**Hand-over after the visit: miniature vacuum suction cup**

The customer builds small pick-and-place machines and sells the wear parts through its own web shop. It needs a miniature suction cup for the vacuum gripper, about 500,000 a year. The cups travel loose in bags and are fitted by machine operators, by hand and without tools or glue. Most returns today are cups that leak from new or slip off the arm, and both must stop.

**Work.** Smooth, flat, lightly oiled metal and plastic parts, in a heated workshop. At 0.6 bar below atmosphere, one cup carries 75 g under a level face and half that on an upright one. The customer's rule is that the nominal suction force, taken over the full lip circle, is four times the weight on a level face and eight times on an upright one. Parts can lie 4° out of level and vary by 0.5 mm in height.

**Room.** After placing error, the smallest parts leave a clear spot 9 mm across. The cup may reach 14 mm below the nipple's shoulder, no further.

**Fit.** The arm ends in a barbed nipple that won't change:
- flat shoulder 7 mm across
- shank 4 mm
- barb 5.2 mm, its back face 4.5 mm from the shoulder
- nose tapering to 3 mm at 6 mm from the shoulder, and ending at 6.5 mm
- air bore 2 mm

The cup must stay on the nipple when a part is pulled off against full vacuum.

**Cost.** This is a cheap, throwaway item, and price matters more than long life.

**Maker.** A small rubber moulder. Its presses are plain heated-platen ones with no injection units, and it has nobody to trim or assemble cups one at a time.

## Design

**75 g on a 9 mm spot**

The load sets the lip. 75 g weighs 0.075 × 9.81 = 0.74 N, and four times that is 2.94 N. At 0.06 N/mm² this takes 49 mm², a circle of 7.9 mm. The upright case, half the weight at twice the factor, asks for the same area. So the lip can't be much under 8 mm.

The clear spot limits it from above. A dished lip spreads as it flattens. With a dish 1.1 mm deep and 2.55 mm wide on each side, the slanted face is 2.78 mm long, so the rim can move out by at most 0.23 mm a side. An 8 mm lip then covers up to 8.5 mm. An 8.5 mm lip would cover nearly 9 mm before any moulding tolerance. I take 8 mm, which gives 50.3 × 0.06 = 3.0 N.

Next is how the lip follows the work. A part tilted by 4° drops 8 × tan 4° = 0.56 mm across the lip, and height varies by another 0.5 mm. A bellows would swallow both easily, but each fold is one more undercut in the mould and lets the part sway. A plain dished cup has 1.1 mm of travel before its floor meets the work, against 1.06 mm needed. That is enough on paper with nothing to spare, so I want the cup to bend as well.

I could run the 7 mm body straight down to the skirt, which would be simpler to mould. Instead I narrow it to a 4.6 mm neck, straight for about 1 mm. Bending stiffness goes with the fourth power of diameter: (7⁴ − 2⁴) / (4.6⁴ − 2⁴) = 5.5, so the neck bends more than five times as easily. With a rubber modulus of about 3 N/mm², 4° over that 1 mm takes 3 × 21.2 × 0.07 / 1.02 = 4.4 N·mm. A push of 1.1 N at the rim, 4 mm off the axis, supplies it. The neck still has a 1.3 mm wall and 13.5 mm² of section. Even 3 N loads it to only 0.22 N/mm².

The skirt's back is a 45° cone and its face lies at about 23° to the lip plane, so the rubber thins steadily from the neck outwards. It ends in a flat land 0.25 mm wide, from 7.1 to 7.6 mm across, and a rim rounded at 0.2 mm. Running the dish straight out into the rim would thin the lip just where the seal is pulled inwards.

**Oil decides the rubber**

Silicone is soft and seals well, but oil swells it. Fluoro rubber resists oil and heat, and a heated workshop doesn't justify its price. Nitrile stands oil, is cheap and suits the maker's presses. I choose 55 Shore A. A softer skirt lets its seal creep further in under load, and a harder one follows the surface less well.

**Getting on the nipple and staying there**

A plain 3.5 mm bore would hold by grip alone, and the barb would keep it stretched by 5.2 / 3.5, or 49 %, for its whole life. Rubber held like that takes a set and loosens, which is the complaint we are trying to end. A moulded-in metal collar would hold, but it needs somebody to load inserts. So the bore gets a groove where the barb can rest.

From the sleeve's end, which seats on the nipple's shoulder, the bore runs like this:

- The mouth is 5 mm across and 1 mm deep. It takes the 3 mm nose with room to spare, then closes lightly round the 5.2 mm barb.
- A cone at 25° to the axis leads the barb into the 3.5 mm throat, and a 2 mm radius blends the two so the barb doesn't catch.
- The throat ends at 4.5 mm. The 4 mm shank stretches it by 0.5 / 3.5 = 14 %, and that squeeze is the air seal.
- Behind it is a ledge square to the axis, opening to a 5.1 mm groove. The barb's back face, also at 4.5 mm, catches there.
- The groove tapers to a 3.2 mm pocket for the nose, then a funnel leads to the air hole.

The shallow cone lets the barb in and the square ledge resists it coming out. If a part is pulled off at full vacuum, the ledge sees at most 3 N. Counting only its flat part outside the shank, from 4.0 to 4.7 mm, that is 3.0 / 4.8 = 0.63 N/mm², a light load for nitrile.

The sleeve is 7 mm outside to match the shoulder. That leaves 0.95 mm of wall at the groove. The air hole is 2 mm, the same as the nipple's bore, so the cup adds no narrower point.

The length follows from this stack. The nose ends at 6.5 mm, the funnel at 8.4 mm, the shoulder cone at 9 mm, the neck at 10 mm and the lip at 12 mm.

**A mould that leaves the lip clean**

500,000 a year is about 2,000 each working day. With 100 cavities in a plate, that is 20 heats a day, which a platen press can do by compression moulding.

A cup that leaks from new often has flash across its lip, so the main parting goes at the rim's widest line, 0.2 mm behind the lip plane. Flash there sits on the outside and never crosses the land. Tumbling the cups cold then breaks it off in bulk, with no hand trimming.

The neck is an undercut and needs a plate that opens sideways. I keep that split to the shoulder, neck and back of the skirt. The sleeve lies in a whole plate and has no lengthwise seam. One core pin forms the bore. To leave it, the throat must stretch over the pin's 5.1 mm groove form, 5.1 / 3.5 or 46 %, which warm nitrile can do once the outside is free.

**Fitting and changing**

There is one piece, so nothing can go missing from the bag. The operator checks that the lip is whole and the hole open, holds the cup by its sleeve and twists it on until the end meets the shoulder. A gentle tug confirms the catch. I estimate a push of about 12 N. A worn cup is twisted off, with more effort than it took to fit.

**Check against the brief**

- **Level load, 75 g at four times:** met. The customer's rule counts the nominal force, and the nominal lip gives 3.0 / 0.74 = 4.1. Moulded sizes hold to about 0.2 mm, so the smallest cups, with a 7.8 mm lip, give 3.9.
- **Real holding force:** to be tested. I expect the pulled skirt to draw its seal in to about 7.0 mm, so it lets go at 38.5 × 0.06 = 2.3 N, about three times the load. A batch 5 Shore A softer should give about 2.2 N.
- **Upright load, half of 75 g at eight times:** not shown on oiled parts. The nominal lip meets the rule, with 3.0 / 0.37 = 8.1, though the smallest lips give only 7.8 times the weight. The part slips if friction falls below 0.37 / 3.0 = 0.12. Handbooks give about 0.1 for oily surfaces, which holds only 0.30 N. So the smooth suction face needs ribs that cut through the oil, which aren't in the model yet, or the customer must agree to a lighter upright load. Either way this needs a test on oiled parts.
- **4° tilt with 0.5 mm height change:** to be tested. The dish alone has almost no margin.
- **9 mm spot:** met on level parts, with 8.5 mm fully flattened, or about 8.7 mm at the top of the tolerance. On a part tilted by 4° the leaning neck also shifts the lip by 2.5 × sin 4° = 0.17 mm to one side, which uses up the margin, so that case is to be tested.
- **14 mm reach:** met, 12 mm.
- **Hand fitting without tools or glue:** to be tested for push force.
- **Staying on the nipple:** to be tested on the customer's own nipples. A tolerance of 0.2 mm moves the throat's stretch between 8 and 21 %.
- **No leaks from new:** to be tested. Flash is kept off the land, but a thin lip can still be nicked in tumbling or in a loose bag.
- **Oil:** met by the choice of nitrile.
- **Cheap:** not costed. It is one piece of about 0.35 g (0.29 cm³ × 1.2 g/cm³), but the split neck plate makes the mould dearer than a straight body would.

design.py (build123d, millimetres) builds the pieces and their assembly, and ends with product, the parts list, where each made piece names the folder of its shop programs. Its other words: bodies: what moves as one, the first standing still; order: each copy with the way it comes from, and how far; show: about six seconds of the product at work; stands: false if it is held, hung or bolted down; mounted: what a wall, door or bench holds; part_of: the larger machine; limbs: a latch, tab or flap that bends as part of its piece; carries: the load of its use; yearly: how many are made in a year; spec: the ratings, loads, sizes and flows of such a product; tools: tool points with their payload.

FILE: design.py
"""Miniature flat vacuum suction cup: one nitrile moulding that snaps over a barbed nipple."""

from math import radians, tan

from build123d import *


HEIGHT = 12

# Sleeve: its end ring, at z = 0, seats on the adapter's shoulder.
SLEEVE_D = 7
SLEEVE_LENGTH = 7.8
SLEEVE_END_R = 0.1
SHOULDER_ANGLE = 45  # to the end face
SHOULDER_R = 0.2

# Neck: it bends, so that the lip finds a sloping face.
NECK_D = 4.6
NECK_R = 0.1
NECK_BEND = 5  # degrees each way

# Skirt: it ends in a flat sealing land with a rounded rim.
LIP_D = 8
LIP_R = 0.2
LAND_WIDTH = 0.25
SKIRT_ANGLE = 45  # of its back, to the lip plane
DISH_DEPTH = 1.1

MOUTH_D = 5
MOUTH_DEPTH = 1
LEAD_IN_ANGLE = 25  # to the axis
THROAT_D = 3.5  # the shank stretches it by 14%, and it seals there
THROAT_BLEND_R = 2
LEDGE_DEPTH = 4.5  # the barb catches behind it
GROOVE_D = 5.1
GROOVE_R = 0.2
GROOVE_ANGLE = 52  # to the ledge
POCKET_D = 3.2  # room for the nipple's nose
POCKET_BLEND_R = 3
FUNNEL_ANGLE = 20  # to the axis
FUNNEL_END = 8.4
AIR_HOLE_D = 2

# Compound: plain NBR, firm enough that the pulled skirt keeps its sealing circle.
SHORE_A = 55

# Ratings: the working load is a quarter of the nominal 3 N that 60 kPa gives on 8 mm.
# Pulled, the skirt draws its seal in to 7.0 mm, so the cup lets go at 2.3 N, three times that load;
# a batch 5 Shore A softer or harder gives 2.2 or 2.4 N.
VACUUM_BAR = 0.6
PAYLOAD_KG = 0.075  # under a level face; half of it on an upright one
GRAMS = 0.35

ON_BASE = (Align.CENTER, Align.CENTER, Align.MIN)


def slope(angle):
    return tan(radians(angle))


def apex(diameter, radius, angle):
    """How far from the axis a flat and a cone meet, if their rounded edge is to have this diameter."""
    return diameter / 2 - radius + radius / slope(angle / 2)


LIP_APEX = apex(LIP_D, LIP_R, SKIRT_ANGLE)
LAND_D = LIP_D - 2 * (LIP_R + LAND_WIDTH)  # inside
NECK_START = SLEEVE_LENGTH + (SLEEVE_D - NECK_D) / 2 * slope(SHOULDER_ANGLE)
NECK_END = HEIGHT - (LIP_APEX - NECK_D / 2) * slope(SKIRT_ANGLE)
NECK_MIDDLE = (NECK_START + NECK_END) / 2
DISH_FLOOR = HEIGHT - DISH_DEPTH
THROAT_START = MOUTH_DEPTH + (MOUTH_D - THROAT_D) / 2 / slope(LEAD_IN_ANGLE)
GROOVE_APEX = apex(GROOVE_D, GROOVE_R, GROOVE_ANGLE)
POCKET_START = LEDGE_DEPTH + (GROOVE_APEX - POCKET_D / 2) * slope(GROOVE_ANGLE)
FUNNEL_START = FUNNEL_END - (POCKET_D - AIR_HOLE_D) / 2 / slope(FUNNEL_ANGLE)


def corner(sketch, point):
    """The sketch's vertex at this radius and height."""
    return sketch.vertices().sort_by_distance(point)[0]


def make_suction_cup():
    with BuildPart() as cup:
        # Sleeve, shoulder, neck and skirt
        with BuildSketch(Plane.XZ) as outside:
            sleeve_end = (SLEEVE_D / 2, 0)
            shoulder = (SLEEVE_D / 2, SLEEVE_LENGTH)
            neck_start = (NECK_D / 2, NECK_START)
            neck_end = (NECK_D / 2, NECK_END)
            lip = (LIP_APEX, HEIGHT)
            Polygon((0, 0), sleeve_end, shoulder, neck_start, neck_end, lip, (0, HEIGHT), align=None)
            fillet(corner(outside, sleeve_end), SLEEVE_END_R)
            fillet(corner(outside, shoulder), SHOULDER_R)
            fillet([corner(outside, neck_start), corner(outside, neck_end)], NECK_R)
            fillet(corner(outside, lip), LIP_R)
        revolve(axis=Axis.Z)

        # Socket: mouth, lead-in, throat, barb groove, pocket and funnel
        with BuildSketch(Plane.XZ) as socket:
            throat = (THROAT_D / 2, THROAT_START)
            groove = (GROOVE_APEX, LEDGE_DEPTH)
            funnel = (POCKET_D / 2, FUNNEL_START)
            Polygon(
                (0, 0),
                (MOUTH_D / 2, 0),
                (MOUTH_D / 2, MOUTH_DEPTH),
                throat,
                (THROAT_D / 2, LEDGE_DEPTH),
                groove,
                (POCKET_D / 2, POCKET_START),
                funnel,
                (AIR_HOLE_D / 2, FUNNEL_END),
                (0, FUNNEL_END),
                align=None,
            )
            fillet(corner(socket, throat), THROAT_BLEND_R)
            fillet(corner(socket, groove), GROOVE_R)
            fillet(corner(socket, funnel), POCKET_BLEND_R)
        revolve(axis=Axis.Z, mode=Mode.SUBTRACT)

        # Suction face, and the air hole from its floor into the socket
        with Locations((0, 0, DISH_FLOOR)):
            Cone(AIR_HOLE_D / 2, LAND_D / 2, DISH_DEPTH, align=ON_BASE, mode=Mode.SUBTRACT)
            Hole(AIR_HOLE_D / 2, depth=DISH_FLOOR - FUNNEL_END)
    return cup.part


if __name__ == "__main__":
    suction_cup = make_suction_cup()
    assembly = Compound(children=[
        Location((0, 0, 0)) * suction_cup,  # Suction cup-1
    ])

SKIRT_BOX = [[-LIP_D, -LIP_D, NECK_MIDDLE], [LIP_D, LIP_D, HEIGHT + 1]]

# The cup has no drives or electrics: ejector, valve and vacuum switch belong to the host machine.
product = {
    "name": "Miniature flat vacuum suction cup",
    "yearly": 500000,
    "part_of": "vacuum gripper of a pick-and-place robot",
    "stands": False,
    "mounted": ["Suction cup-1"],  # on the host's barbed nipple
    "pieces": {"Suction cup": {"folder": "suction_cup", "material": "rubber NBR", "finish": "black rubber"}},
    "bodies": {"cup": ["Suction cup-1"]},
    "limbs": [
        {"name": "neck", "of": "Suction cup-1", "box": SKIRT_BOX, "at": [0, 0, NECK_MIDDLE], "axis": [0, 1, 0], "range": [-NECK_BEND, NECK_BEND]},
    ],
    "tools": [{"on": "Suction cup-1", "at": [0, 0, HEIGHT], "payload_kg": PAYLOAD_KG}],
    # At work the lip faces down, so the load pulls it away from the sleeve.
    "carries": [{"on": ["Suction cup-1"], "newtons": round(PAYLOAD_KG * 9.81, 2), "way": [0, 0, 1]}],
    "order": [{"put": ["Suction cup-1"]}],
    "show": [
        {"move": {"neck": NECK_BEND}, "seconds": 1.5},
        {"move": {"neck": 0}, "seconds": 1.5},
        {"move": {"neck": -NECK_BEND}, "seconds": 1.5},
        {"move": {"neck": 0}, "seconds": 1.5},
    ],
    "spec": {
        "size": [LIP_D, LIP_D, HEIGHT],
        "grams": GRAMS,
        "flows": [{"of": "air", "bar": -VACUUM_BAR, "in": [0, 0, DISH_FLOOR], "out": [0, 0, MOUTH_DEPTH / 2], "bore": AIR_HOLE_D}],
    },
}
